We want to sell a countertop soda maker to households that are tired of carrying bottled water home. It has to work without electricity, turn plain cold tap water into properly sparkling water in two or three strokes by hand, and let people know when to stop. One filling should serve at least 0.6 L, and the bottle has to close so that it can go in the fridge. Plan on 100,000 a year. I'd like the factory cost under 25 dollars without the gas cylinder.

It lives under a wall cabinet, so between uses keep it within 480 mm high, 140 mm wide and 250 mm deep, and under 1.5 kg without cylinder and water. Older people will use it: no more than 60 N of hand force at room temperature, and it mustn't tip when they work it off centre. It has to take the common 425 g CO2 cylinder, changed without tools: 60 mm across, 370 mm high, 1.2 kg full, Tr21 x 4 thread. The cylinder's valve pin sits 1 mm below its face, needs up to 150 N, opens after 1.5 mm and mustn't go further than 3 mm. Gas pressure is 57 bar at 20 °C and can reach 115 bar in a 40 °C kitchen. Design for 5 to 40 °C.

Safety matters most. The bottle must never see more than 13 bar, even if one safeguard sticks, and it should stand twice what the last safeguard allows. Nobody should be able to take it off while it's under pressure. Everything that the gas or water touches must be fit for drinking water.

---

**Where the cylinder goes**

The cylinder is the largest thing I can't change, so I place it first. Lying in the base, its 370 mm exceeds the 250 mm depth. Beside the bottle, 60 mm of cylinder, its two 2.5 mm walls and 76 mm of bottle make 141 mm before any clearance, over the 140 mm width. So it stands in a column behind the bottle, with 104 mm between the axes. That gives a base of 118 x 222 mm.

The height follows from the cylinder. Its foot is 6 mm above the worktop and its valve face at 376 mm. Above that come the gas connector, a lever and the cover, and the top ends at 428.5 mm.

The weight at the back also steadies the machine. A 60 N press on the front rim of the top acts 17.5 mm ahead of the front feet: 1,050 N·mm. An empty cylinder of 0.78 kg, 120 mm behind those feet, gives 910 N·mm, and the machine's own weight adds at least 500.

**Opening a 150 N valve with a light hand**

At 57 bar the gas pushes back on the 3.9 mm actuating pin with 68 N, and the pin's spring adds 16 N. A button straight on the pin would need about 234 N. I use a lever with its pivot behind the cylinder axis. The hand acts at 125 mm and the pin at 22.4 mm, a ratio of 5.6. The hand force is 234 x 22.4 / 125 = 42 N, plus 4.5 N for the return spring: about 46 N before friction.

The top travels 16 mm and the pin 2.6 mm. Half a millimetre of that is free play, so the cylinder valve opens 2.1 mm, between the 1.5 and 3 mm allowed. The top's legs land on the chassis at the end, so a hard press can't drive the valve further.

People will press the rim. With friction of 0.3, a guide shorter than 2 x 0.3 x 33.5 = 20 mm jams, and the cover's sleeve is only 21 mm deep. Two legs on the top therefore run in channels of the chassis, which makes the guide about 54 mm long.

The chassis carries the lever's pivot and the connector on one raised deck, so the opening force closes inside one piece. Chassis and lever are glass-filled nylon, PA6-GF30, for stiffness. The housing is ABS with 2.5 mm walls, which keeps it light.

**Getting the bottle on, and the pressure out**

The injector's jet ends 108 mm below the bottle's mouth, but only 75 mm lies between the bottle's foot and the floor of the base's recess. A fixed holder would need another 33 mm of height, 461 mm in all. That fits, but nothing would then vent the bottle before it is unscrewed.

I let the holder tilt forward by 24° instead. The bottle then draws off past the base, and its foot clears the worktop by about 9 mm. At 20° about 1 mm would be left. Upright, it can't be drawn straight off the injector.

The same swing vents the bottle. Two relief valves lie in the manifold above it, each a spring-loaded poppet on a 29 mm² seat. A 23.3 N spring lifts at 8 bar, which is the hiss that tells the user to stop. A 32.3 N spring lifts the second at 11 bar. Behind each poppet sits a small steel piston. Tilting runs it against a wall of the chassis, which pushes it 2.7 mm along its bore. After 1 mm of gap, the remaining 1.7 mm lifts the poppet.

A tongue of the chassis clicks over two cams on the manifold and holds the holder at both ends of the swing.

**Living without a regulator**

A regulator would cost too much here, so the path to the jet must bear 115 bar. The hose is bought, rated at 160 bar, and loops so that it can follow the tilt. The connector is brass C260. The manifold is moulded acetal with both valve bores in it, which costs less than a machined block with separate valves. Its most stressed place is the 2.1 mm lip round the injector's O-ring: 46 MPa at 115 bar as a thick ring, against about 65 MPa yield at room temperature and less at 40 °C. The lip must grow to 3.3 mm, for 32 MPa, and the wall round the elbow's O-ring, now at 37 MPa, must grow too.

The jet is 0.5 mm, 0.2 mm² of hole, against 4.5 mm² in each relief port. At 57 bar the port has at least twice the capacity that the jet needs; for the much denser gas at 115 bar this has to be tested.

In the bottle, 11 bar on the 31 mm neck bore pushes with 830 N. This goes through the thread and six screws, 138 N each, and stays out of the housing. At twice that load, the 0.9 turn of engaged thread sees 1,660 / 218 mm² = 7.6 MPa at the bottle's root.

The bottle is PET, 76 mm across with a 2.3 mm wall. The straight body alone holds 0.51 L, and the line stands at 0.70 L. I blow it from a tube, because that needs one mould, where stretch-blowing also needs a preform tool. The price is unstretched, weaker PET, hence the thick wall. A round dome bears the pressure, and a polypropylene cup gives it a flat foot. A polypropylene cap closes it for the fridge.

**Making 100,000**

Apart from the bottle, the plastic pieces are injection moulded with draft and even walls. The chassis needs side cores for its pivot holes, the socket for its vents and the manifold for its valve bores. Fine threads are cut afterwards. The injector is cored from both ends, and its jet is a separate piece, welded on by ultrasound. The connector is turned from bar. The steel pins are cold headed, and their grooves are turned. Springs are coiled, the mouth seal is compression moulded and the seat discs are die cut. Cylinder, hose, fittings, O-rings, clips, feet and screws are bought.

Assembly starts with the valves, injector and elbow in the manifold. The mouth seal and socket follow, and each valve cap is turned until its valve lifts at the right pressure, then tacked. One turn is worth about 1.2 bar on the working valve. Connector, pin, springs and lever go on the chassis. The holder is laid in the head shell, the chassis screwed over it and the hose connected, and a bottle fitted for the leak test. Then the base plate is screwed under the body, the head goes on the column, and last comes the cover with the push top.

**Check against the brief**

- Size: met, 428.5 x 118 x 222 mm of the 480 x 140 x 250 mm allowed, with the bottle upright, and 434.5 mm high with the longer stroke.
- Mass: estimated at 1.15 kg against 1.5 kg, to be weighed.
- No electricity: met.
- Cylinder: met. It screws in by hand from below, with 24 mm of finger room in front and behind. One 375 mm high would clear the worktop by only 1 mm.
- Valve pin travel: 2.1 mm as drawn. Play in the pivot and bending of lever and deck may take about 0.5 mm of it, which leaves 0.1 mm over the 1.5 mm, too little to trust to an estimate. The travel must grow, or lever and deck get stiffer; this is to be worked out with the longer stroke, and then tested.
- Hand force: met by calculation for a press in the middle, 46 N plus friction at 20 °C. On the rim the guide's friction adds to it: about 53 N with a friction of 0.1, but 74 N with 0.3, so this is to be tested. The stroke must grow to 22 mm, with the pin nearer the lever's pivot and the top 6 mm higher: (42 x 16 / 22 + 4.5) x 74 / 46 = 56 N. That leaves 4 N for the friction of lever and pin, for any added valve travel and for the return spring, which is then pressed further. The press on the rim has to be worked out with these and measured again; if it passes 60 N, the guide must get longer or slicker. At 40 °C with a full cylinder the middle needs about 59 N plus friction as drawn, and 44 N plus friction with the longer stroke.
- Tipping: met for a 60 N press on the front rim; missed for swinging the bottle with one hand. The click takes an estimated 1.4 N·m, so a pull halfway up the bottle is 11 N at a height of 225 mm. That tips with 2.5 N·m, more than the 1.4 N·m I count on with an empty cylinder, so the other hand has to steady the head. The front feet must move forward and the cams' upright flanks become flatter, until one hand can swing a full bottle with an empty cylinder; how far has to be worked out.
- Filling: met, 0.70 L against 0.6 L.
- Fizz in two or three strokes: to be tested. The jet is 42 mm under the line, deeper than the 20 to 35 mm I would choose, so the injector must get at least 7 mm shorter first.
- 13 bar with one valve stuck: met by the springs if the working valve sticks (11 bar); flow to be tested, also with 115 bar in the cylinder. If the bottle then sees more than 13 bar, the jet must shrink or the relief ports grow.
- Twice the last safeguard: to be tested. At 22 bar the wall sees 2.2 x 36.9 / 2.3 = 35 MPa against about 55 MPa, but the dome has a pinch seam, so it needs burst and cycle tests.
- Not removable under pressure: partly met. The tilt vents first, though as the rubber discs give, the poppets may lift only 0.9 to 1.1 mm. Nothing locks the thread upright. A bottle loosened there blows off through vents in the socket while the thread still holds. A catch must keep the bottle from turning until the holder is tilted; its grip on the neck has to be worked out.
- 5 to 40 °C: missed as drawn. The acetal lip needs a burst test, and so does the hose, but nylon tube keeps only about 70 % of its rating at 40 °C: 0.7 x 160 = 112 bar, less than the 115 bar. The hose must be a fibre-braided microbore one with crimped ends, rated for 115 bar at 40 °C. Its loop must widen from 15 mm bends to the 20 mm that such hose allows, and be tested with the tilt.
- Drinking water: materials chosen for it; certification to be done.
- Cost: not costed, so the 25 dollars aren't shown; pieces and assembly have to be priced before release. No regulator, the moulded manifold and the single bottle mould serve it.

Two more weak spots. The detent's tongue strains about 1.1 % by the beam formula, and it holds a full tilted bottle with little to spare, so it needs cycling. The return spring always pushes the cover's front edge up, by an estimated 0.15 mm, and 0.3 mm after creep; a hook at the front must hold it down.

The model that follows doesn't have these changes yet. Please don't release it before the longer stroke, the surer valve travel, the feet and cams, the catch, the shorter injector, the cover's hook, the thicker acetal and the new hose are in and tested.

design.py (build123d, millimetres) builds the pieces and their assembly, and ends with product, the parts list, where each made piece names the folder of its shop programs. Its other words: bodies: what moves as one, the first standing still; joins: how the copies of a body hold; joints: a tree, each at 0 in the pose drawn; after: joints that move first; holds_by: the pair that keeps a setting, or hand, or load; lifted: off the floor for this move; flexible: thin and springy; stops: copies that meet at the end of a range; followers: pushed along until they touch; springs: their two ends; order: each copy with the way it comes from, and how far; show: about six seconds of the product at work; comes_out: pulls right out; beside: lies by the product; slings: cloth or cord fast to two bodies; limbs: a latch, tab or flap that bends as part of its piece; yearly: how many are made in a year; spec: the ratings, loads, sizes and flows of such a product. Part 1 of 2:

FILE: design.py
"""Push-top soda maker. The bottle hangs on the z axis, and the CO2 cylinder stands behind it in the column."""
from math import asin, cos, degrees, radians, sin, tan

from build123d import *


WALL, RIB, DRAFT, FINE_DRAFT, PLAY = 2.5, 1.5, 1, 0.6, 0.25
SPAN = 104  # from the bottle's axis to the cylinder's
PILOT, CLEARANCE, BOSS_D = 2.9, 3.9, 7.6  # for 3.5 thread-forming screws

# Base and column
BASE_R, BASE_H, BASE_EDGE, PLATE_EDGE = 59, 25.5, 3.5, 4
SEAM_Z, SEAM_GAP, TONGUE_H = 10, 0.6, 2
RECESS_R, RECESS_FLOOR_R, RECESS_DEPTH = 45, 37, 14
COLUMN_R, BODY_H, COLUMN_BLEND = 45.5, 341.5, 4
FOOT_D, FOOT_H, FOOT_SINK = 10, 3, 1
FEET = [(side * x, y) for side in (-1, 1) for x, y in ((46, -16), (45, SPAN + 22))]
PLATE_Z = FOOT_H - FOOT_SINK
PLATE_H = SEAM_Z - PLATE_Z
LOADING_D, SCALLOP, NECK_HOLE_D = 108, 104, 50  # the cylinder goes in from below, and two scallops leave 24 for fingers on it
STEADY_D, STEADY_H, STEADY_TAPER = 64, 22, 3  # two cheeks between the scallops steady its foot
CENTRING_R, CENTRING_L, CENTRING_T, CENTRING_RAMP = 30, 100, 3, 12  # four ribs in the column lead it to its thread
BASE_JOINT, COLUMN_BOSS_H, PLATE_RIBS = 11, 14, (0, 22, 44)
BASE_SCREWS = [(side * x, y) for side in (-1, 1) for x, y in ((35, -35), (49, SPAN + 7))]
COLUMN_SCREWS = [(x, SPAN + y) for x in (-23.5, 23.5) for y in (-22, 22)]

# Head
HEAD_Z, HEAD_H, HEAD_R, HEAD_DRAFT = 335, 93, 46, 0.8
UNDERSIDE_R, BEVEL_H, BEVEL_EDGE, RIM, RIM_EDGE = 36, 6.5, 3.5, 1.5, 1.2
REAR_R, WAIST_W, WAIST_BLEND, SWING_ROOM, BOSS_ROOM = 43.3, 80, 60, 10, 3.5
TOP_Z, BRIDGE_H = HEAD_Z + HEAD_H, SEAM_Z + BODY_H - HEAD_Z

# Cover and push top
COVER_SCREWS, COVER_BOSS_H, TOWER_D = [(-26.5, 53), (26.5, 53)], 12, 14.5
COVER_RIB_Y, COVER_RIB_L, COVER_RIB_H = 76, 112, 10  # two ribs run from the sleeve through the bosses, and hold the front down against the return spring
TOP_R, TOP_H, TOP_WALL, TOP_PROUD, STROKE, SLEEVE_H = 33.5, 55.5, 2, 0.5, 16, 21
LEG_W, LEG_ROOT, RAIL_T, RAIL_OUT = 7, 30, 3, 3
LEG_H = TOP_H - TOP_PROUD - SLEEVE_H
TOWER_H, PUSH_Z = HEAD_H - WALL - COVER_BOSS_H, TOP_Z + TOP_PROUD - TOP_H

# Chassis and lever
CHASSIS_T, HAT_W, HAT_H, HAT_Y, HAT_END, CAM_Y, CAM_H, DECK_Y = 3, 37, 43, 55, 135, 28.3, 15, 79
ARM_X, CHANNEL_W, CHANNEL_H = 39.5, 9, 23
CRADLE_SCREWS = [(x, y) for x in (-34.6, 34.6) for y in (-10.5, 10.5)]
PEG_D, PIVOT_D, PIVOT_BORE, PIVOT_GRIP, PIVOT_L = 6.8, 4, 4.2, 24.4, 27
LEVER_W, LEVER_H, LEVER_KNEE, HUB_R, NOSE_R, LEVER_RIB_PITCH = 16, 14, 50, 7, 5.5, 20
PIN_ARM, SPRING_ARM, LEVER_Z = 21, 37, 408.5
CHASSIS_Z, LEVER_Y = SEAM_Z + BODY_H + WALL, SPAN + PIN_ARM
DECK_Z, SWING = CHASSIS_Z + HAT_H, degrees(asin(STROKE / LEVER_Y))

# Cylinder and its connector, with the Tr21 x 4 soda cylinder thread
CYLINDER_D, CYLINDER_H, POPPET_AT, POPPET_H, POPPET_SPRING_L = 60, 370, 11, 3, 14
TR_D, TR_PITCH, TR_ANGLE, TR_CLEAR, RELIEF_D = 21, 4, 30, 0.25, 22
TR_L, FACE_AT, LEAD_IN = 12, 18, 3  # all the thread that the valve offers; its face lands on brass, which sets the squeeze and the free play
CONNECTOR_D, CONNECTOR_H, CHAMBER_D, CHAMBER_TOP = 28, 36, 9, 30
GUIDE_D, GLAND_D, GLAND_AT, GROOVE_W = 4, 6.3, 32.5, 2  # the pin's gland is open above, and a spigot of the chassis closes it
PORT_AT, PORT_D, PORT_CORE, PORT_TAP, PORT_FACE, PORT_FACE_D, PORT_GLAND = 26, 6, 5, 9, 12.4, 12.5, 9.6
FIXINGS, FIXING_D, FIXING_CORE, FIXING_TAP, FIXING_DEPTH = [(-10, 0), (10, 0)], 4, 3.3, 8.5, 10.5
GASKET_BORE, GASKET_T, GASKET_RECESS, GASKET_FLOOR, SQUEEZE = 11, 2, 14.5, 15.6, 0.4  # an O-ring in a dovetail, which it fills to 71%
RING_CORD, RING_GAP = 1.5, 1.2
RAMP_L, RAMP_ANGLE, RAMP_EDGE = 1, 20, 0.3  # lead-ins for the pin's O-ring (ISO 3601-2), on the pin's top and at the gland's mouth
RAMP_RISE = RAMP_L * tan(radians(RAMP_ANGLE))
CONNECTOR_Z = DECK_Z - CHASSIS_T - CONNECTOR_H
VALVE_Z, GASKET_SEAT = CONNECTOR_Z + FACE_AT, FACE_AT + GASKET_T - SQUEEZE
POPPET_Z = VALVE_Z - POPPET_AT - POPPET_H

# Actuating pin and hose
PIN_D, PIN_CHAMFER, COLLAR_D, COLLAR_H, PIN_SPRING_L = 3.9, 0.4, 7, 1.5, 8.5
FREE_PLAY, LASH = 0.5, 0.3  # under and over the pin at rest, so that only its collar places it
CLIP_D, CLIP_T, CLIP_GROOVE = 3.2, 0.6, 0.65  # DIN 6799
GROOVE_RAMP = 0.6  # leads the O-ring over the groove's lower flank; the clip bears on the upper one
PIN_FLAT_R = PIN_D / 2 - RAMP_RISE - RAMP_EDGE * tan(radians(90 - RAMP_ANGLE) / 2)  # the lever bears on the rim of this flat
PIN_Z, PIN_STROKE = VALVE_Z - 0.5, (PIN_ARM + PIN_FLAT_R) * tan(radians(SWING)) - LASH
PIN_L, COLLAR_AT, CLIP_AT = LEVER_Z - LASH - PIN_Z, CONNECTOR_Z + CHAMBER_TOP - COLLAR_H - PIN_Z, DECK_Z + PIN_SPRING_L - PIN_Z
HOSE_D, HOSE_BORE, HOSE_BEND, HOSE_OUT, HOSE_LOOP, ELBOW_TURN = 3, 1, 15, 22, 43, 30
UNION_L, UNION_GRIP, UNION_THREAD, ELBOW_THREAD, ELBOW_H, FITTING_AF = 16, 7, 7, 13.5, 8, 11  # both studs seal on O-rings, and need no preload
HOSE_Z = CONNECTOR_Z + PORT_AT

# Bottle holder
SOCKET_R, SOCKET_DROP = 23.5, 21.5
INJECTOR_D, INJECTOR_L, JET_L = 9, 83, 5  # the jet is a piece of its own so that core pins reach through the tube
TILT_Z, TILT, TRUNNION_D, TRUNNION_END, SOCKET_RISE, LUG_DROP = 351, 24, 5.4, 34, 6, 6.5
FLANGE_W, FLANGE_L, FLANGE_CORNER, LUG_X, LUG_Y, EAR_Y, EAR_D, EAR_DROP, STOUT_RIB = 61, 35, 4.5, 26, 13, 26, 7.2, 3, 2.8
BEAM_X, BEAM_T, TOE_Y, TOE_L, TOE_DROP = 28.8, 3.4, 22, 5, 1.2  # the beams carry a hand's pull on the bottle to the stops
VENTS, VENT_D = [(-10, -1), (10, -1)], 4.5  # a bottle that is loosened under pressure blows off through these into the head
SEAL_R, SEAL_BORE_R, SEAL_T, SEAL_LIP, SEAL_SQUEEZE = 21.8, 14, 3, 3, 0.6
MANIFOLD_T, MANIFOLD_H, MANIFOLD_BOSS_H, INLET_D, SPIGOT_D, SPIGOT_H, SPIGOT_GLAND = 4, 18, 7, 13.5, 19, 22, 14.4
FINE_D, FINE_PITCH, FINE_RELIEF_D, FINE_RELIEF_L = 12, 1, 10.6, 2  # M12 x 1 of the injector and the valve caps
INJECTOR_BORE, TIP_BORE, TIP_BORE_L, INJECTOR_THREAD, HEX_AF, HEX_H = 5.4, 4.4, 45, 18, 17, 2.5
JET_D, JET_BORE, JET_LAND, JET_SPIGOT, JET_PILOT, WELD_STOCK = 0.5, 2.4, 1.2, 2, 1, 0.25  # the stock melts in a shear joint
SIDE_SCREWS, END_SCREWS = [(x, y) for x in (-LUG_X, LUG_X) for y in (-LUG_Y, LUG_Y)], [(0, -EAR_Y), (0, EAR_Y)]
HOLDER_SCREWS, MANIFOLD_Z = SIDE_SCREWS + END_SCREWS, TILT_Z + SOCKET_RISE
FINE_TAP, FINE_DEPTH = INJECTOR_THREAD + 1.5 * FINE_PITCH, INJECTOR_THREAD + 3.1 * FINE_PITCH
INLET_H, INLET_TAP = HOSE_Z - ELBOW_H - MANIFOLD_Z, ELBOW_THREAD + 2
INJECTOR_Z, TIP_D = MANIFOLD_Z - SPIGOT_H, INJECTOR_D - 2 * (INJECTOR_L - HEX_H) * tan(radians(FINE_DRAFT))

# Detent: a tongue of the chassis clicks over two cams of the manifold, and holds the holder on either stop of the tilt
DETENT_R, DETENT_AT, DETENT_NOSE, DETENT_LIFT, DETENT_FLANKS = 40, 44, 2.2, 2.1, (-34, 46)
TONGUE_L, TONGUE_W, TONGUE_ROOT, TONGUE_TIP, FIN_X, FIN_T = 31, 20, 3.4, 2.6, 5.5, 3.4
TONGUE_Y = DETENT_R * cos(radians(DETENT_AT)) + TONGUE_L * sin(radians(DETENT_AT))

# Relief valves: gas acts on the 29 mm2 inside the seat's crest, and the poppet drags no seal, so 23.4 N of spring lifts at 8 bar and 32 N at 11.
# The piston moves only to vent the bottle, when the tilt runs it against the chassis
VALVE_X, VALVE_H, BARREL_D, BARREL_STEP, TAIL_D, BARREL_END = 13.5, 7.5, 16, -4.5, 8, 21
SEAT_Y, SEAT_BORE, SEAT_LAND, SEAT_H, EXHAUST_D, LIFT = -7.5, 5.7, 0.4, 1, 3, 2
DISC_D, DISC_T, DISC_DENT, DISC_SUNK, POPPET_D, POPPET_L = 8, 2, 0.3, 1.4, 10.2, 5.7
PISTON_D, PISTON_BORE, PISTON_COLLAR, PISTON_Y, PISTON_GAP, CAM_GAP = 3.5, 5, 4.2, 17.5, 1, 0.8
PISTON_RING, PISTON_CORD, PISTON_GROOVE_D, PISTON_GROOVE_W = 3, 1.2, 3.1, 1.6
CAP_Y, CAP_THREAD, CAP_FLOOR, CAP_AF, CAP_HEAD, CAP_VENT, CAP_TAP = -29.5, 10, 3, 8, 6, 4, 12  # a cap is screwed in until its valve lifts at that pressure
DISC_Y = SEAT_Y + DISC_DENT - DISC_T
POPPET_Y, VALVE_SPRING_Y = DISC_Y + DISC_SUNK, CAP_Y + CAP_FLOOR - 1
VALVE_SPRING_L, PISTON_NOSE, PISTON_TIP = POPPET_Y - POPPET_L - VALVE_SPRING_Y, DISC_Y + DISC_T + PISTON_GAP - PISTON_Y, CAM_Y - CAM_GAP - PISTON_Y
VALVE_PORTS, VALVE_PORT_D = [(-12, 0), (12, 0)], 2.4
BARRELS = [Location((x, 0, VALVE_H), (-90, 0, 0)) for x in (-VALVE_X, VALVE_X)]

# Bottle, measured down from its mouth, its foot cup and its cap
BOTTLE_R, SHOULDER_TOP, SHOULDER_END, CUP_TOP = 38, 22, 84, 211
BOTTLE_WALL, NECK_BORE = 2.3, 31  # blown from a tube, not stretched from a preform: so the wall is thick, and the neck is bored for its seal
CUP_H, CUP_WALL, CUP_CORNER = 47, 1.6, 12
NECK_R, NECK_PITCH, NECK_TURNS, THREAD_AT, RING_R, RING_AT = 17.5, 4, 2, 11.5, 20.6, 15  # the seal lets go while the thread still holds
THREAD_H, THREAD_ROOT, THREAD_CREST, THREAD_PLAY, SOCKET_TURNS = 1.8, 2.2, 1.2, 0.4, 0.9
DOME_H, CUP_DISH, DISH_R, BEAD_AT, BEAD_H = 26, 1, 20, 4.5, 0.6
KEY_R, KEY_T, KEY_AT, FORK_H = 32, 3, 7, 11  # two keys on the dome stand in forks of the cup, which so turns the bottle
FILL_AT, FILL_ARC = 66, 40  # the line for 0.7 L, on the back
LID_BORE_R, LID_WALL, LID_SKIRT, LID_THREAD_H, LID_PLUG, LID_GRIPS, LID_Y = 19.5, 2.2, 14.8, 0.8, 4, 20, 195  # the cap lies behind the base
MOUTH_Z = MANIFOLD_Z - SEAL_T + SEAL_SQUEEZE
FLANK = (THREAD_ROOT - THREAD_CREST) / 2 / THREAD_H
SOCKET_THREAD_Z = MOUTH_Z - TILT_Z - THREAD_AT - (THREAD_ROOT + THREAD_CREST) / 2 + THREAD_PLAY * FLANK

# Springs: wire, outer diameter, active coils, free and fitted length
SPRINGS = {"Return spring": (0.8, 9, 4, 16, LEVER_Z - DECK_Z), "Pin spring": (0.7, 6.5, 4, 12, PIN_SPRING_L),
           "Working spring": (1, 8, 7, 20.4, VALVE_SPRING_L), "Safety spring": (1.1, 8, 7, 19.8, VALVE_SPRING_L)}

CUT = Mode.SUBTRACT
UP = (Align.CENTER, Align.CENTER, Align.MIN)


def lean(height, angle=DRAFT):
    return abs(height) * tan(radians(angle))


def section(*corners, plane=Plane.XZ):
    """A face through the corners (u, v), or (u, v, radius) where they are rounded."""
    with BuildSketch(plane) as face:
        Polygon(*[c[:2] for c in corners], align=None)
        for u, v, radius in (c for c in corners if len(c) == 3):
            fillet(face.vertices().sort_by_distance((u, v, 0))[0], radius)
    return face.sketch


def rod(d, z0, z1, mode=Mode.ADD):
    with Locations((0, 0, min(z0, z1))):
        Cylinder(d / 2, abs(z1 - z0), align=UP, mode=mode)


def post(d, z0, z1, mode=Mode.ADD, taper=FINE_DRAFT):
    """A drafted boss or cored hole, d across at z0 and narrower toward z1."""
    with Locations(Location((0, 0, z0), (180 * (z1 < z0), 0, 0))):
        Cone(d / 2, d / 2 - lean(z1 - z0, taper), abs(z1 - z0), align=UP, mode=mode)


def rib(x, y, width, length, z0, z1, mode=Mode.ADD, taper=FINE_DRAFT):
    """A drafted rib or slot, width by length at z0 and narrower toward z1."""
    root = Plane((x, y, z0), x_dir=(1, 0, 0), z_dir=(0, 0, z1 - z0))
    extrude(Face.make_rect(width, length, root), abs(z1 - z0), taper=taper, mode=mode)


def hexagon(across, z0, z1, taper=0):
    with BuildSketch(Plane.XY.offset(z0)) as face:
        RegularPolygon(across / 2, 6, major_radius=False)
    add(extrude(face.sketch, z1 - z0, taper=taper, mode=Mode.PRIVATE))


def clip_groove(z):
    rod(COLLAR_D, z, z + CLIP_GROOVE, CUT)
    rod(CLIP_D, z, z + CLIP_GROOVE)


def base_plan(inset, z, down=False):
    with BuildSketch(Plane((0, SPAN / 2, z), x_dir=(0, 1, 0), z_dir=(0, 0, -1 if down else 1))) as plan:
        SlotCenterToCenter(SPAN, 2 * (BASE_R - inset))
    return plan.sketch


def head_plan(inset, z, drum=True):
    """Rear round, waist and drum, facing down."""
    with BuildSketch(Plane((0, 0, z), x_dir=(-1, 0, 0), z_dir=(0, 0, -1))) as plan:
        with Locations((0, SPAN)):
            Circle(REAR_R - inset)
        Rectangle(WAIST_W - 2 * inset, SPAN, align=(Align.CENTER, Align.MIN))
        fillet(plan.vertices().filter_by_position(Axis.Y, 5, SPAN - 5), WAIST_BLEND + inset)
        if drum:
            Circle(HEAD_R - inset)
    return plan.sketch


def helical(face, z, turns, pitch=NECK_PITCH):
    """The face swept along a right-hand helix that starts at height z."""
    return Solid.sweep(face.face(), Edge.make_helix(pitch, pitch * turns, face.face().center().X, (0, 0, z)), is_frenet=True)


def tr_width(r):
    """The width of the Tr21 x 4 ridge at that radius."""
    return TR_PITCH / 2 - 2 * (r - (TR_D - TR_PITCH / 2) / 2) * tan(radians(TR_ANGLE / 2))


def tr_thread(z, turns, crest, play, mode):
    """Turns of the cylinder's ridge, or of the groove in which it runs."""
    root = (TR_D - TR_PITCH) / 2 - 2 * TR_CLEAR
    wide, narrow = (tr_width(root) - play) / 2, (tr_width(crest) - play) / 2
    turn = helical(section((root, z - wide), (crest, z - narrow), (crest, z + narrow), (root, z + wide)), z, 1, TR_PITCH)
    for k in range(turns):
        add(Pos(0, 0, k * TR_PITCH) * turn, mode=mode)


def neck_thread(root, way, z, turns, sunk=0.36):
    """The bottle's ridge (way 1, outward) or the socket's (way -1), sunk a little into its wall."""
    base, crest, wide, narrow = root - way * sunk, root + way * THREAD_H, THREAD_ROOT / 2 + sunk * FLANK, THREAD_CREST / 2
    return helical(section((base, z - wide), (crest, z - narrow), (crest, z + narrow), (base, z + wide)), z, turns)


def body_form(inset):
    """Base, drip recess and column as a solid, inset from their show faces."""
    top, floor, shift = BASE_H - inset, BASE_H - RECESS_DEPTH - inset, 0.6 * inset
    with BuildPart() as form:
        extrude(base_plan(inset, 0), top, taper=DRAFT)
        fillet(form.edges().group_by(Axis.Z)[-1], BASE_EDGE - inset)
        with Locations((0, SPAN)):
            post(2 * (COLUMN_R - inset), top, BODY_H - inset)
        foot = form.edges().filter_by(GeomType.CIRCLE).filter_by(lambda e: abs(e.radius - COLUMN_R + inset) < 0.01)
        fillet(foot, COLUMN_BLEND + inset)
        revolve(section((0, floor), (RECESS_FLOOR_R + shift, floor, 6 + inset), (RECESS_R + shift, top), (0, top)), Axis.Z, mode=CUT)
    return form.part


def centring_rib():
    wall = COLUMN_R - lean(BODY_H - BASE_H, FINE_DRAFT) - 0.4
    with BuildPart() as guide:
        rib((CENTRING_R + wall) / 2, 0, wall - CENTRING_R, CENTRING_T, 0, -CENTRING_L)
        extrude(section((CENTRING_R, -CENTRING_L), (wall, -CENTRING_L), (CENTRING_R, CENTRING_RAMP - CENTRING_L)), CENTRING_T, both=True, mode=CUT)
    return guide.part


def make_body():
    guide = centring_rib()
    with BuildPart() as body:
        add(body_form(0))
        add(body_form(WALL), mode=CUT)
        extrude(base_plan(WALL / 2, 0), TONGUE_H, mode=CUT)
        with Locations(*BASE_SCREWS):
            post(BOSS_D, BASE_H - 0.8, BASE_JOINT)
            post(PILOT, BASE_JOINT, BASE_H - WALL + 0.5, CUT)
        with Locations(*COLUMN_SCREWS):
            post(BOSS_D, BODY_H - 1, BODY_H - COLUMN_BOSS_H)
            post(PILOT, BODY_H, BODY_H - COLUMN_BOSS_H + 2, CUT)
        with Locations((0, SPAN)):
            rod(NECK_HOLE_D, BODY_H - WALL, BODY_H, CUT)
        with Locations((0, SPAN, BODY_H - 1)), PolarLocations(0, 4):
            add(guide)
    return body.part


def scallops():
    """The room for fingers in front of the cylinder and behind it."""
    r, half = LOADING_D / 2, tan(radians(SCALLOP / 2))
    with BuildPart() as room:
        with BuildSketch() as sector:
            Polygon((0, 5), (r * half, 5 + r), (-r * half, 5 + r), align=None)
            Circle(r, mode=Mode.INTERSECT)
            fillet(sector.vertices().group_by(Axis.Y)[-1], 6)
        extrude(amount=STEADY_H, taper=-DRAFT)
        mirror(about=Plane.XZ)
    return Pos(0, SPAN) * room.part

def make_base_plate():
    rim = PLATE_H - SEAM_GAP
    with BuildPart() as plate:
        extrude(base_plan(0, rim, down=True), rim, taper=DRAFT)
        fillet(plate.edges().group_by(Axis.Z)[0], PLATE_EDGE)
        extrude(base_plan(WALL / 2 + 0.15, rim), SEAM_GAP + TONGUE_H)
        extrude(base_plan(WALL, PLATE_H + TONGUE_H, down=True), PLATE_H + TONGUE_H - WALL, taper=DRAFT, mode=CUT)
        fillet(plate.edges().filter_by_position(Axis.Z, WALL - 0.1, WALL + 0.1), PLATE_EDGE - WALL)
        for y in PLATE_RIBS:
            rib(0, y, 2 * BASE_R - 6 * WALL, RIB, WALL, rim)
        with Locations((0, SPAN)):
            post(STEADY_D + 4, WALL, STEADY_H, taper=STEADY_TAPER)
            post(STEADY_D, 0, STEADY_H, CUT, STEADY_TAPER)
        add(scallops(), mode=CUT)
        with Locations(*BASE_SCREWS):
            post(11, WALL, PLATE_H + BASE_JOINT)
            post(8, 0, PLATE_H + BASE_JOINT - WALL, CUT)
            rod(CLEARANCE, 0, PLATE_H + BASE_JOINT, CUT)
        with Locations(*FEET):
            rod(FOOT_D + 0.5, 0, FOOT_SINK, CUT)
    return plate.part


def head_form(inset):
    """Bevelled drum and the bridge to the column as a solid, inset from their show faces."""
    r, bevel = HEAD_R - inset, BEVEL_H + 0.5 * inset
    with BuildPart() as form:
        extrude(head_plan(inset, HEAD_H, drum=False), HEAD_H - BRIDGE_H - inset)
        draft(form.faces().filter_by(Plane.XY, reverse=True), Plane.XY.offset(HEAD_H), -HEAD_DRAFT)
        fillet(form.edges().group_by(Axis.Z)[-1], RIM_EDGE)
        revolve(section((0, inset), (UNDERSIDE_R - inset / 3, inset), (r - lean(HEAD_H - bevel, HEAD_DRAFT), bevel, BEVEL_EDGE - inset),
                        (r, HEAD_H, RIM_EDGE), (0, HEAD_H)), Axis.Z)
    return form.part


def make_head_shell():
    pivot, floor = TILT_Z - HEAD_Z, BRIDGE_H + WALL
    with BuildPart() as shell:
        add(head_form(0))
        add(head_form(WALL), mode=CUT)
        extrude(head_plan(RIM, HEAD_H), WALL, mode=CUT)
        with BuildSketch():
            SlotCenterPoint((0, (BOSS_ROOM - SWING_ROOM) / 2), (0, BOSS_ROOM), 2 * SOCKET_R + 2)  # room for the tilt
        extrude(amount=WALL, mode=CUT)
        with BuildPart():  # webs that cradle the trunnions, with ledges on which the socket's toes land at both ends of the tilt
            land, knee = pivot - TOE_DROP, -lean(TOE_DROP, TILT / 2)
            for side in (-1, 1):
                for y in (-TOE_Y, TOE_Y * cos(radians(TILT)) - lean(TOE_DROP, TILT)):
                    rib(side * (BEAM_X + 0.5), y, BEAM_T + 1, TOE_L - 0.3, 0, land)
            extrude(section((knee, land), (HEAD_R, land), (HEAD_R, land - lean(HEAD_R - knee, TILT)), plane=Plane.YZ), HEAD_R, both=True, mode=CUT)
            for side in (-1, 1):
                rib(side * (FLANGE_W / 2 + PLAY + STOUT_RIB / 2), 0, STOUT_RIB, 2 * TOE_Y + 2, 0, floor)
            with Locations(*CRADLE_SCREWS):
                post(BOSS_D, 0, floor)
            add(head_form(1), mode=Mode.INTERSECT)
        with BuildSketch(Plane.YZ):
            with Locations((0, pivot + 5)):
                SlotCenterToCenter(10, TRUNNION_D + PLAY, rotation=90)
        extrude(amount=TRUNNION_END + 0.5, both=True, mode=CUT)
        with Locations(*CRADLE_SCREWS):
            post(PILOT, floor, WALL + 1, CUT)
        with Locations(*COVER_SCREWS):
            post(TOWER_D, floor, TOWER_H)
            post(TOWER_D - 2 * WALL, BRIDGE_H, TOWER_H - WALL, CUT)
            rod(CLEARANCE, TOWER_H - WALL, TOWER_H, CUT)
        with Locations((0, SPAN)):
            rod(NECK_HOLE_D - 2 * PLAY, BRIDGE_H - WALL, BRIDGE_H)
            post(NECK_HOLE_D - 2 * WALL, BRIDGE_H - WALL, floor, CUT)
        with Locations(*COLUMN_SCREWS):
            rod(CLEARANCE, BRIDGE_H, floor, CUT)
    return shell.part


def make_top_cover():
    bore = 2 * (TOP_R + PLAY - lean(LEG_H, FINE_DRAFT))
    with BuildPart() as cover:
        extrude(head_plan(RIM + 0.2, 0), WALL)
        post(bore + 3.8, -WALL, -SLEEVE_H)
        for x, _ in COVER_SCREWS:
            rib(x, COVER_RIB_Y, RIB, COVER_RIB_L, -WALL, -WALL - COVER_RIB_H)
        post(bore, -SLEEVE_H, 0, CUT)
        rib(0, TOP_R, LEVER_W + 3, 10, -SLEEVE_H, -4, CUT)
        with Locations(*COVER_SCREWS):
            post(BOSS_D, -WALL, -WALL - COVER_BOSS_H)
            post(PILOT, -WALL - COVER_BOSS_H, -2, CUT)
    return cover.part


def make_push_top():
    pad = LEVER_Z + LEVER_H - PUSH_Z
    with BuildPart() as top:
        post(2 * TOP_R, 0, TOP_H)
        fillet(top.edges().sort_by(Axis.Z)[-1], 1.5)
        rib(0, 0, 2 * (TOP_R + RAIL_OUT), RAIL_T, 0, LEG_H)  # the rails also stop the top's rise, under the cover's sleeve
        post(2 * (TOP_R - TOP_WALL), 0, TOP_H - WALL, CUT)
        for side in (-1, 1):
            gap = section((side * LEG_W / 2, 0), (side * HEAD_R, 0), (side * HEAD_R, LEG_H), (side * LEG_ROOT / 2, LEG_H, 5), plane=Plane.YZ)
            extrude(gap, HEAD_R, both=True, mode=CUT)
        rib(0, TOP_R, LEVER_W + 3, 10, LEG_H, TOP_H - WALL - 0.5, CUT)
        rib(0, 0, 2 * (TOP_R - TOP_WALL), RIB, TOP_H - WALL, pad)
        rib(0, 0, RIB, 10, TOP_H - WALL, pad)
    return top.part


def hat_form(inset):
    """The chassis' raised part as a solid: a low wall in front, the deck behind."""
    with BuildPart() as hat:
        rib(0, (HAT_Y + HAT_END) / 2, HAT_W - 2 * inset, HAT_END - HAT_Y - 2 * inset, 0, HAT_H - inset, taper=DRAFT)
        extrude(section((0, CAM_H), (HAT_Y + 5, CAM_H), (DECK_Y, HAT_H - CHASSIS_T), (DECK_Y, HAT_H), (0, HAT_H), plane=Plane.YZ), HAT_W, both=True, mode=CUT)
    return hat.part


def detent_place(pivot, turn=0):
    """The centre of the tongue's nose, with x pointing away from a tilt axis at that height, and z across the product."""
    return Plane.YZ.location * Pos(0, pivot) * Rot(0, 0, DETENT_AT + turn) * Pos(DETENT_R, 0)


def tongue():
    with BuildPart() as spring:
        with BuildSketch(Plane(detent_place(TILT_Z - CHASSIS_Z))):
            Circle(DETENT_NOSE)
            Polygon((0, 0), (0, -TONGUE_L - 5), (TONGUE_ROOT, -TONGUE_L - 5), (TONGUE_ROOT, -TONGUE_L), (TONGUE_TIP, 0), align=None)
        extrude(amount=TONGUE_W, both=True)
        rib(0, TONGUE_Y - 15, TONGUE_W, 50, 0, 30, Mode.INTERSECT, taper=5)
    return spring.part


def make_chassis():
    inner, pivot, gap, face = FLANGE_W / 2 + PLAY, LEVER_Z - CHASSIS_Z, TONGUE_W / 2 + 0.5, TOP_R + PLAY
    half = [(gap, TONGUE_Y), (gap, CAM_Y), (inner, CAM_Y, 2), (inner, -15, 2), (ARM_X - 1, -15, 3), (ARM_X, -5), (ARM_X, 10), (35.5, 20), (35.5, 43, 4),
            (HAT_W / 2, 43), (HAT_W / 2, 72), (28.5, 76, 3), (28.5, SPAN + 27, 5), (HAT_W / 2, HAT_END)]
    with BuildPart() as chassis:
        extrude(section(*half, *[(-x, *rest) for x, *rest in half[::-1]], plane=Plane.XY), CHASSIS_T, dir=(0, 0, 1))
        add(hat_form(0))
        for side in (-1, 1):  # cam walls for the valve pistons, and their stays
            rib(side * (HAT_W - CHASSIS_T) / 2, (CAM_Y + HAT_Y + 2) / 2, CHASSIS_T, HAT_Y + 2 - CAM_Y, CHASSIS_T, CAM_H)
            for z in (CAM_H, -CHASSIS_T):
                rib(side * (HAT_W / 2 + gap) / 2, CAM_Y + CHASSIS_T / 2, HAT_W / 2 - gap, CHASSIS_T, 0, z)
        add(hat_form(CHASSIS_T), mode=CUT)
        add(tongue())
        for side in (-1, 1):
            rib(side * (LEVER_W / 2 + 2.1), LEVER_Y, 3.8, 15, HAT_H, pivot + 6.5)
        fillet(chassis.edges().group_by(Axis.Z)[-1].filter_by(Axis.X), 5)
        for side in (-1, 1):  # channels for the push top's rails, and ribs on the arms
            rib(side * (face + ARM_X) / 2, 0, ARM_X - face, CHANNEL_W, CHASSIS_T, CHANNEL_H + CHASSIS_T)
            rib(side * TOP_R, 0, 2 * (RAIL_OUT + PLAY), RAIL_T + 2 * PLAY, CHASSIS_T, CHANNEL_H + CHASSIS_T, CUT, -FINE_DRAFT)
            rib(side * (inner + 1.9), CAM_Y, WALL, 26, CHASSIS_T, 3 * CHASSIS_T)
        with Locations((0, LEVER_Y - SPRING_ARM)):
            rod(PEG_D, HAT_H, HAT_H + 1.5)
        with Locations((0, SPAN)):
            rod(GLAND_D - 0.1, CONNECTOR_Z + GLAND_AT + GROOVE_W - CHASSIS_Z, HAT_H)
            rod(GUIDE_D + 0.1, 0, HAT_H, CUT)
            with Locations(*FIXINGS):
                rod(4.5, HAT_H - CHASSIS_T, HAT_H, CUT)
        with Locations(*COLUMN_SCREWS, *CRADLE_SCREWS):
            rod(CLEARANCE, 0, CHASSIS_T, CUT)
        with Locations(Plane.YZ * Pos(LEVER_Y, pivot)):
            rod(PIVOT_BORE, -HAT_W / 2, HAT_W / 2, CUT)
    return chassis.part


def lever_side(inset, z):
    """The lever's outline about its pivot, with the nose toward -x."""
    hub, nose = HUB_R - inset, NOSE_R - inset
    with BuildSketch(Plane.XY.offset(z)) as side:
        add(section((hub, -hub, hub - 1), (hub, LEVER_H - inset, 12 - inset), (-LEVER_KNEE, LEVER_H - inset), (-LEVER_Y, LEVER_H - 3 - inset),
                    (-LEVER_Y, LEVER_H - 2 * NOSE_R + 0.5 + inset), (-LEVER_KNEE, inset), (-hub, inset, 2 + inset), (-hub, -hub, hub - 2.5), plane=Plane.XY))
        with Locations((-LEVER_Y, LEVER_H - NOSE_R)):
            Circle(nose)
    return side.sketch


def make_lever():
    half, web = LEVER_W / 2, CHASSIS_T / 2
    with BuildPart() as lever:
        extrude(lever_side(0, 0), half)
        draft(lever.faces().filter_by(Plane.XY, reverse=True), Plane.XY, FINE_DRAFT)
        with BuildPart(mode=CUT) as pockets:
            extrude(lever_side(2.7, web), half - web)
            draft(pockets.faces().filter_by(Plane.XY, reverse=True), Plane.XY.offset(web), -FINE_DRAFT)
            post(2 * HUB_R - 4, web, half, CUT)
            for x in range(PIN_ARM, LEVER_Y - LEVER_RIB_PITCH, LEVER_RIB_PITCH):
                rib(-x, 0, 2.2, 2 * LEVER_H, web, half, CUT)
        mirror(about=Plane.XY)
        with Locations(Plane.XZ * Pos(-SPRING_ARM, 0)):
            post(PEG_D + 0.5, -1, 2, taper=15)
        rod(PIVOT_BORE, -half, half, CUT)
    return lever.part


def make_pivot_pin():
    with BuildPart() as pin:
        rod(PIVOT_D, 0, PIVOT_L)
        chamfer(pin.edges().sort_by(Axis.Z)[-1], PIN_CHAMFER)
        rod(COLLAR_D, -COLLAR_H, 0)
        clip_groove(PIVOT_GRIP)
    return pin.part


def make_connector():
    r, minor = CONNECTOR_D / 2, (TR_D - TR_PITCH) / 2
    with BuildPart() as connector:
        revolve(section((minor, LEAD_IN), (minor + LEAD_IN, 0), (r - 0.5, 0), (r, 0.5), (r, CONNECTOR_H), (0, CONNECTOR_H), (0, GASKET_SEAT),
                        (GASKET_FLOOR / 2, GASKET_SEAT), (GASKET_RECESS / 2, FACE_AT), (minor, FACE_AT)), Axis.Z)
        rod(RELIEF_D, TR_L, FACE_AT, CUT)
        tr_thread(-TR_PITCH / 2, 4, TR_D / 2 + TR_CLEAR, 0, CUT)
        rod(CHAMBER_D, GASKET_SEAT, CHAMBER_TOP, CUT)
        rod(GUIDE_D, CHAMBER_TOP, CONNECTOR_H, CUT)
        rod(GLAND_D, GLAND_AT, CONNECTOR_H, CUT)
        post(GLAND_D + 2 * RAMP_RISE, CONNECTOR_H, CONNECTOR_H - RAMP_L, CUT, RAMP_ANGLE)
        with Locations(Plane.XZ * Pos(0, PORT_AT)):
            rod(PORT_FACE_D, r, PORT_FACE, CUT)
            rod(PORT_GLAND, r, PORT_FACE - RING_GAP, CUT)
            rod(PORT_D, r, PORT_FACE - PORT_TAP, CUT)
        with Locations(*FIXINGS):
            rod(FIXING_D, CONNECTOR_H, CONNECTOR_H - FIXING_TAP, CUT)
            rod(FIXING_CORE, CONNECTOR_H, CONNECTOR_H - FIXING_DEPTH, CUT)
    return connector.part


def make_actuating_pin():
    r = PIN_D / 2
    with BuildPart() as pin:
        revolve(section((0, 0), (r, 0), (r, PIN_L - RAMP_L, RAMP_EDGE), (r - RAMP_RISE, PIN_L, RAMP_EDGE), (0, PIN_L)), Axis.Z)
        chamfer(pin.edges().sort_by(Axis.Z)[0], PIN_CHAMFER)
        rod(COLLAR_D, COLLAR_AT, COLLAR_AT + COLLAR_H)
        clip_groove(CLIP_AT)
        revolve(section((r, CLIP_AT - GROOVE_RAMP), (r, CLIP_AT), (r - lean(GROOVE_RAMP, RAMP_ANGLE), CLIP_AT)), Axis.Z, mode=CUT)
    return pin.part


def make_socket():
    bore, mouth = NECK_R + THREAD_H + THREAD_PLAY, MOUTH_Z - TILT_Z
    with BuildPart() as socket:
        for x in (-BEAM_X, BEAM_X):
            rib(x, 0, BEAM_T, 2 * TOE_Y - TOE_L, 0, -LUG_DROP)
            chamfer(socket.edges(Select.LAST).group_by(Axis.Z)[0].filter_by(Axis.X), LUG_DROP - TOE_DROP - 0.3)
            for z in (SOCKET_RISE, -TOE_DROP):
                rib(x, 0, BEAM_T, 2 * TOE_Y + TOE_L, 0, z)
        post(2 * SOCKET_R, 0, -SOCKET_DROP)
        post(2 * SOCKET_R, 0, SOCKET_RISE)
        with BuildSketch():
            RectangleRounded(FLANGE_W, FLANGE_L, FLANGE_CORNER)
            Rectangle(FLANGE_W - 2 * BEAM_T + 1, TRUNNION_D + 2, mode=CUT)  # windows keep the trunnions' roots from sinking
        extrude(amount=STOUT_RIB / 2, both=True)
        for z, ear in ((SOCKET_RISE, SOCKET_RISE), (-LUG_DROP, -EAR_DROP)):
            with Locations(*SIDE_SCREWS):
                post(BOSS_D, 0, z)
            with Locations(*END_SCREWS):
                post(EAR_D, 0, ear)
            for y in (-LUG_Y, LUG_Y):
                rib(0, y, 2 * LUG_X - 4, BEAM_T, 0, z)
        with Locations(Plane.YZ):
            for side in (-1, 1):
                rod(TRUNNION_D, side * (FLANGE_W / 2 - 1), side * TRUNNION_END)
        waist = SOCKET_THREAD_Z + NECK_PITCH / 2
        post(2 * (bore + lean(mouth - waist, FINE_DRAFT)), mouth, waist, CUT)
        post(2 * (bore + lean(waist + SOCKET_DROP, FINE_DRAFT)), -SOCKET_DROP, waist, CUT)
        post(2 * RING_R + 1, -SOCKET_DROP, mouth - RING_AT, CUT)
        rod(2 * SEAL_R + 0.6, mouth, SOCKET_RISE, CUT)
        with Locations(*HOLDER_SCREWS):
            post(PILOT, SOCKET_RISE, 0, CUT)
            post(PILOT, -LUG_DROP, 0, CUT)
        with Locations(Plane.XZ), Locations(*VENTS):
            rod(VENT_D, -SOCKET_R, SOCKET_R, CUT)
        add(neck_thread(bore, -1, SOCKET_THREAD_Z, SOCKET_TURNS))
    return socket.part


def make_mouth_seal():
    lip, tip = NECK_BORE / 2 + 0.4, -SEAL_T - SEAL_LIP
    with BuildPart() as seal:
        revolve(section((SEAL_BORE_R, 0), (SEAL_R, 0), (SEAL_R, -SEAL_T), (lip, -SEAL_T), (lip, tip + 1.5), (lip - 1, tip), (SEAL_BORE_R, tip)), Axis.Z)
    return seal.part


def valve_bore():
    """Along z: spring room, raised seat, gas room, the straight length on which the piston seals, and its guide."""
    mouth, seat, floor = (FINE_D - FINE_PITCH) / 2, SEAT_BORE / 2, SEAT_Y + SEAT_H
    bore, straight, guide = PISTON_BORE / 2, PISTON_Y - PISTON_COLLAR - PISTON_GAP - LIFT, PISTON_D / 2 + 0.07
    with BuildPart() as room:
        revolve(section((0, CAP_Y), (mouth, CAP_Y), (mouth - lean(floor - CAP_Y, FINE_DRAFT), floor), (seat + SEAT_H, floor), (seat + SEAT_LAND, SEAT_Y),
                        (seat, SEAT_Y), (seat - lean(straight - 2 - SEAT_Y, FINE_DRAFT), straight - 2), (bore, straight), (bore, PISTON_Y),
                        (guide + lean(BARREL_END - PISTON_Y, FINE_DRAFT), PISTON_Y), (guide, BARREL_END), (0, BARREL_END)), Axis.Z)
    return room.part


def detent_cams():
    with BuildPart() as cams:
        for x in (-FIN_X, FIN_X):
            rib(x, LUG_Y + 10, FIN_T, 21, MANIFOLD_T, DETENT_R)
        with Locations(Plane.YZ * Pos(0, -SOCKET_RISE)):
            rod(2 * (DETENT_R - DETENT_NOSE + DETENT_LIFT), -TONGUE_W, TONGUE_W, Mode.INTERSECT)
        for turn, flank in zip((0, TILT), DETENT_FLANKS):
            with Locations(detent_place(-SOCKET_RISE, turn) * Rot(0, 0, flank) * Pos(10 - DETENT_NOSE, 0)):
                Box(20, 50, TONGUE_W, mode=CUT)
        fillet(cams.edges().filter_by(Axis.X).filter_by(lambda e: e.center().Y > LUG_Y + 2 and e.center().Z > MANIFOLD_H), 1)
    return cams.part

def make_manifold(tapped=True):
    bore, shoulder = valve_bore(), VALVE_X + BARREL_D / 2 - 0.5
    with BuildPart() as manifold:
        with BuildSketch():
            RectangleRounded(FLANGE_W, FLANGE_L, FLANGE_CORNER)
            RectangleRounded(2 * FIN_X + FIN_T + 1, 2 * EAR_Y + BOSS_D + 1, 1)
            Circle(SOCKET_R)
        extrude(amount=MANIFOLD_T, taper=DRAFT)
        for d, y0, y1 in ((BARREL_D, CAP_Y, BARREL_STEP), (TAIL_D, BARREL_STEP - 1, BARREL_END)):
            with BuildPart() as barrels:
                for x in (-VALVE_X, VALVE_X):
                    rib(x, (y0 + y1) / 2, d + 0.3, y1 - y0, 0, VALVE_H + d / 2)
                fillet(barrels.edges().group_by(Axis.Z)[-1].filter_by(Axis.Y), d / 2 - 0.3)
        with BuildPart():  # cross ribs from screw to screw
            for y in (-LUG_Y, LUG_Y):
                rib(0, y, 2 * LUG_X, STOUT_RIB, MANIFOLD_T, MANIFOLD_H)
            extrude(section((-LUG_X, 0), (LUG_X, 0), (LUG_X, MANIFOLD_BOSS_H), (LUG_X - BOSS_D / 2, MANIFOLD_BOSS_H), (shoulder, MANIFOLD_H), (-shoulder, MANIFOLD_H),
                            (BOSS_D / 2 - LUG_X, MANIFOLD_BOSS_H), (-LUG_X, MANIFOLD_BOSS_H)), FLANGE_L, both=True, mode=Mode.INTERSECT)
        add(detent_cams())
        with Locations(*HOLDER_SCREWS):
            post(BOSS_D + 0.4, MANIFOLD_T, MANIFOLD_BOSS_H)
            post(CLEARANCE, MANIFOLD_BOSS_H, 0, CUT)
        post(INLET_D, MANIFOLD_T, INLET_H)
        post(SPIGOT_D, 0, -SPIGOT_H)
        post(PORT_CORE, INLET_H, FINE_DEPTH - SPIGOT_H, CUT)
        rod(PORT_GLAND, INLET_H, INLET_H - RING_GAP, CUT)
        post(FINE_D - FINE_PITCH, -SPIGOT_H, FINE_DEPTH - SPIGOT_H, CUT)
        rod(SPIGOT_GLAND, -SPIGOT_H, RING_GAP - SPIGOT_H, CUT)
        with Locations(*BARRELS):
            add(bore, mode=CUT)
        with Locations(*VALVE_PORTS):
            rod(VALVE_PORT_D, 0, VALVE_H, CUT)
        with Locations(*[(x, SEAT_Y - 0.6) for x in (-VALVE_X, VALVE_X)]):
            post(EXHAUST_D, VALVE_H + BARREL_D / 2, VALVE_H + POPPET_D / 2 - 0.5, CUT)
        if tapped:  # the threads are tapped, not moulded on unscrewing cores
            rod(PORT_D, INLET_H, INLET_H - INLET_TAP, CUT)
            rod(PORT_CORE, INLET_H, FINE_DEPTH - SPIGOT_H, CUT)
            rod(FINE_D, -SPIGOT_H, FINE_TAP - SPIGOT_H, CUT)
            rod(FINE_D - FINE_PITCH, -SPIGOT_H, FINE_DEPTH - SPIGOT_H, CUT)
            with Locations(*BARRELS):
                rod(FINE_D, CAP_Y, CAP_Y + CAP_TAP, CUT)
                rod(FINE_D - FINE_PITCH, CAP_Y, CAP_Y + CAP_TAP + 2 * FINE_PITCH, CUT)
    return manifold.part


def make_valve_piston():
    groove = -(PISTON_COLLAR + PISTON_GROOVE_W) / 2
    with BuildPart() as piston:
        rod(PISTON_D, PISTON_NOSE, PISTON_TIP)
        fillet(piston.edges().sort_by(Axis.Z)[-1], PISTON_D / 2 - 0.05)
        fillet(piston.edges().sort_by(Axis.Z)[0], PIN_CHAMFER)
        rod(PISTON_BORE - 0.2, 0, -PISTON_COLLAR)
        rod(PISTON_BORE, groove, groove + PISTON_GROOVE_W, CUT)
        rod(PISTON_GROOVE_D, groove, groove + PISTON_GROOVE_W)
    return piston.part


def make_poppet():
    with BuildPart() as poppet:
        post(POPPET_D, 0, -POPPET_L)
        post(5.5, -POPPET_L, -POPPET_L - 2.5)  # centres the spring
        post(DISC_D + 0.1, -DISC_SUNK, 0, CUT, taper=8)  # a dovetail keeps the disc, and both gas and piston press it in
        post(3, -POPPET_L - 2.5, -DISC_SUNK - 2, CUT)
    return poppet.part


def make_seat_disc():
    with BuildPart() as disc:
        rod(DISC_D, 0, DISC_T)
    return disc.part


def fine_spigot(length):
    with BuildPart() as spigot:
        rod(FINE_D, FINE_RELIEF_L, length)  # the thread is cut after moulding
        chamfer(spigot.edges().sort_by(Axis.Z)[-1], (FINE_D - FINE_RELIEF_D) / 2)
        rod(FINE_RELIEF_D, 0, FINE_RELIEF_L)
    return spigot.part


def make_valve_cap():
    with BuildPart() as cap:
        add(fine_spigot(CAP_THREAD))
        hexagon(CAP_AF, 0, -CAP_HEAD, FINE_DRAFT)
        post(8.5, CAP_THREAD, CAP_FLOOR, CUT)  # takes the spring
        post(CAP_VENT, CAP_FLOOR, -CAP_HEAD, CUT)
    return cap.part


def make_injector():
    with BuildPart() as injector:
        add(fine_spigot(INJECTOR_THREAD))
        hexagon(HEX_AF, -HEX_H, 0)
        post(INJECTOR_D, -HEX_H, -INJECTOR_L)
        post(INJECTOR_BORE, INJECTOR_THREAD, TIP_BORE_L - INJECTOR_L, CUT)
        post(TIP_BORE, -INJECTOR_L, TIP_BORE_L - INJECTOR_L, CUT)
    return injector.part


def make_jet():
    with BuildPart() as jet:
        post(TIP_D, 0, -JET_L)
        fillet(jet.edges().sort_by(Axis.Z)[0], 2.5)
        post(TIP_BORE + WELD_STOCK, 0, JET_SPIGOT)
        post(TIP_BORE - 0.15, JET_SPIGOT, JET_SPIGOT + JET_PILOT)
        post(JET_BORE, JET_SPIGOT + JET_PILOT, JET_LAND - JET_L, CUT)
        rod(JET_D, -JET_L, 0, CUT)
    return jet.part


def bottle_form(inset):
    """The bottle without its thread, as a solid, inset from its outside."""
    neck, ring, full, heel = NECK_R - inset, RING_R - 1.5 * inset, BOTTLE_R - inset, BOTTLE_R - CUP_WALL - 0.1 - inset
    centre, bead, dome = DOME_H + CUP_DISH + CUP_WALL - CUP_TOP - CUP_H, -CUP_TOP - BEAD_AT, heel - lean(CUP_H - DOME_H, FINE_DRAFT)
    with BuildPart() as form:
        with BuildSketch(Plane.XZ):
            with BuildLine():
                Polyline((0, centre - DOME_H + inset), (0, 0), (neck, 0), (neck, -RING_AT - inset / 2), (ring, -RING_AT - inset),
                         (ring, -RING_AT - 3 + inset / 4), (neck, -RING_AT - 6 + inset / 3), (neck, -SHOULDER_TOP - inset / 3))
                TangentArc((full, -SHOULDER_END), (neck, -SHOULDER_TOP - inset / 3), tangent=(0, 1))
                Polyline((full, -SHOULDER_END), (full, 2 + inset / 2 - CUP_TOP), (heel, inset / 2 - CUP_TOP), (heel, bead + 2.6),
                         (heel - BEAD_H, bead + 1.4), (heel - BEAD_H, bead - inset / 3), (heel, bead - BEAD_H - inset / 3), (dome, centre))
                EllipticalCenterArc((0, centre), dome, DOME_H - inset, start_angle=-90, arc_size=90)
            make_face()
        revolve(axis=Axis.Z)
    return form.part


def blown_form():
    """The bottle's outside as a solid, with thread, keys and fill line."""
    with BuildPart() as form:
        add(bottle_form(0))
        wall = max(point.Y for point, _ in form.part.find_intersection_points(Axis((0, 0, -FILL_AT), (0, 1, 0))))
        with BuildSketch(Plane.YZ.rotated((0, 0, -FILL_ARC / 2))):
            with Locations((wall - 0.6, -FILL_AT)):
                Circle(1)
        revolve(axis=Axis.Z, revolution_arc=FILL_ARC)
        foot = KEY_AT - CUP_TOP - CUP_H
        extrude(section((-KEY_R, foot, 3), (KEY_R, foot, 3), (KEY_R, foot + DOME_H), (-KEY_R, foot + DOME_H), plane=Plane.YZ), KEY_T / 2, both=True)
        add(neck_thread(NECK_R, 1, -THREAD_AT, NECK_TURNS))
    return form.part


def make_bottle():
    with BuildPart() as bottle:
        add(blown_form())
        add(bottle_form(BOTTLE_WALL), mode=CUT)
        rod(NECK_BORE, 0, -SHOULDER_TOP - 3, CUT)
    return bottle.part


def make_bottle_cap():
    skirt, plug = -LID_SKIRT, NECK_BORE / 2 + 0.15
    z, half, base, crest = SOCKET_THREAD_Z + TILT_Z - MOUTH_Z, THREAD_ROOT / 2, LID_BORE_R + 0.4, LID_BORE_R - LID_THREAD_H
    with BuildPart() as cap:
        post(2 * (LID_BORE_R + LID_WALL), skirt, LID_WALL)
        fillet(cap.edges().sort_by(Axis.Z)[-1], 1.5)
        with PolarLocations(LID_BORE_R + LID_WALL - 0.6, LID_GRIPS):
            post(2.4, skirt, 0)
        post(2 * (LID_BORE_R + lean(skirt, HEAD_DRAFT)), skirt, 0, CUT, HEAD_DRAFT)
        revolve(section((plug - 1.5, 0), (plug + 0.1, 0), (plug, 1.5 - LID_PLUG), (plug - 0.6, -LID_PLUG), (plug - 1.3, -LID_PLUG)), Axis.Z)  # seals in the neck's bore
        add(helical(section((base, z - half), (crest + 0.2, z), (crest, z + half - (base - crest) * FLANK), (base, z + half)), z, NECK_TURNS))
    return cap.part


def make_foot_cup():
    foot, bore, bead = BOTTLE_R - lean(CUP_H, FINE_DRAFT), BOTTLE_R - CUP_WALL, CUP_H - BEAD_AT
    with BuildPart() as cup:
        revolve(section((0, CUP_DISH), (DISH_R, CUP_DISH), (DISH_R + 3, 0), (foot, 0, CUP_CORNER), (BOTTLE_R, CUP_H), (bore, CUP_H),
                        (bore - 0.03, bead + 2.4), (bore - BEAD_H + 0.02, bead + 1.2), (bore - BEAD_H, bead), (bore - 0.05, bead - BEAD_H + 0.05),
                        (foot - CUP_WALL, CUP_WALL, CUP_CORNER - CUP_WALL), (DISH_R + 3.3, CUP_WALL), (DISH_R + 0.3, CUP_DISH + CUP_WALL), (0, CUP_DISH + CUP_WALL)), Axis.Z)
        with BuildPart():
            for x in (-1, 1):
                for y in (-KEY_R, KEY_R):
                    rib(x * (KEY_T + PLAY + RIB) / 2, y, RIB, 10, 0, FORK_H)
            revolve(section((0, 0.8), (foot - 0.8, 0.8, CUP_CORNER - 0.8), (foot - 0.6, CUP_H), (0, CUP_H)), Axis.Z, mode=Mode.INTERSECT)
    return cup.part


def make_spring(wire, outer, coils, free, fitted):
    with BuildPart() as spring:
        rod(outer, 0, fitted)
        rod(outer - 2 * wire, 0, fitted, CUT)
    return spring.part


def make_cylinder():  # bought
    r, h, floor = CYLINDER_D / 2, CYLINDER_H, POPPET_Z - POPPET_SPRING_L - VALVE_Z
    core, play = (TR_D - TR_PITCH) / 2 - TR_CLEAR, 0.1
    outside = [(0, -h), (r, -h, 6), (r, -78, 40), (13, -52, 15), (13, -19), (core, -19), (core, 0)]
    inside = [(3.5, 0), (3.5, -8), (2.8, -8), (2.8, -POPPET_AT), (5.5, -POPPET_AT), (5.5, floor), (2, floor), (2, -52), (r - 4, -82), (r - 4, 8 - h), (0, 8 - h)]
    with BuildPart() as cylinder:
        revolve(section(*outside, *inside), Axis.Z)
        tr_thread(-FACE_AT - TR_PITCH / 2 - play / 2, 4, TR_D / 2, play, Mode.ADD)
        with Locations(Plane.YZ * Pos(0, -30)):
            hexagon(10, 11, 19)  # burst disc
    return cylinder.part


def make_cylinder_pin():  # bought with the cylinder
    with BuildPart() as pin:
        rod(5.5, POPPET_H, POPPET_H + 4)
        with GridLocations(5, 0, 2, 1):
            Box(2, 6, 20, mode=CUT)
        rod(3, POPPET_H, PIN_Z - FREE_PLAY - POPPET_Z)
        rod(8, 0, POPPET_H)
    return pin.part


def hose_nut():
    """A fitting's compression end, along z."""
    rod(7, 0, UNION_L - UNION_GRIP)
    hexagon(8, UNION_L - UNION_GRIP - 1, UNION_L)
    rod(HOSE_D, UNION_L - UNION_GRIP, UNION_L, CUT)
    rod(2, -1, UNION_L, CUT)


def make_union():  # bought
    with BuildPart() as union:
        rod(PORT_D, -UNION_THREAD, 0)
        rod(PORT_FACE_D - 0.5, 0, 2)
        hexagon(10, 2, 6)
        hose_nut()
        rod(2, -UNION_THREAD, 0, CUT)
    return union.part


def make_elbow():  # bought; its body swivels on its stud, so that the hose can't unscrew it
    with BuildPart() as elbow:
        rod(PORT_D, -ELBOW_THREAD, 0)
        hexagon(FITTING_AF, 0, 3)
        rod(9, 3, ELBOW_H + 4)
        with Locations(Location((0, 0, ELBOW_H), (0, -90, 0))):
            hose_nut()
        rod(2, -ELBOW_THREAD, ELBOW_H + 1, CUT)
    return elbow.part


def make_hose():  # bought
    way, slope = Vector(-1, 0).rotate(Axis.Z, -ELBOW_TURN), HOSE_OUT * tan(radians(ELBOW_TURN))
    start, end = way * (UNION_L - UNION_GRIP), SPAN - PORT_FACE - UNION_L + UNION_GRIP
    with BuildPart() as hose:
        with BuildLine():
            FilletPolyline(start, (-HOSE_OUT, slope), (-HOSE_OUT, HOSE_LOOP), (0, HOSE_LOOP + slope), (0, end), radius=HOSE_BEND)
        with BuildSketch(Plane(start, z_dir=way)):
            Circle(HOSE_D / 2)
            Circle(HOSE_BORE / 2, mode=CUT)
        sweep()
    return hose.part


def make_screw(d, length, head_d, head_h, point):
    with BuildPart() as screw:
        revolve(section((0, -length), (d / 2 - point / 2, -length), (d / 2, point - length), (d / 2, 0), (head_d / 2, 0),
                        (head_d / 2, head_h, head_h / 2), (0, head_h)), Axis.Z)
    return screw.part


def make_o_ring(bore, cord=RING_CORD):
    return Torus((bore + cord) / 2, cord / 2)
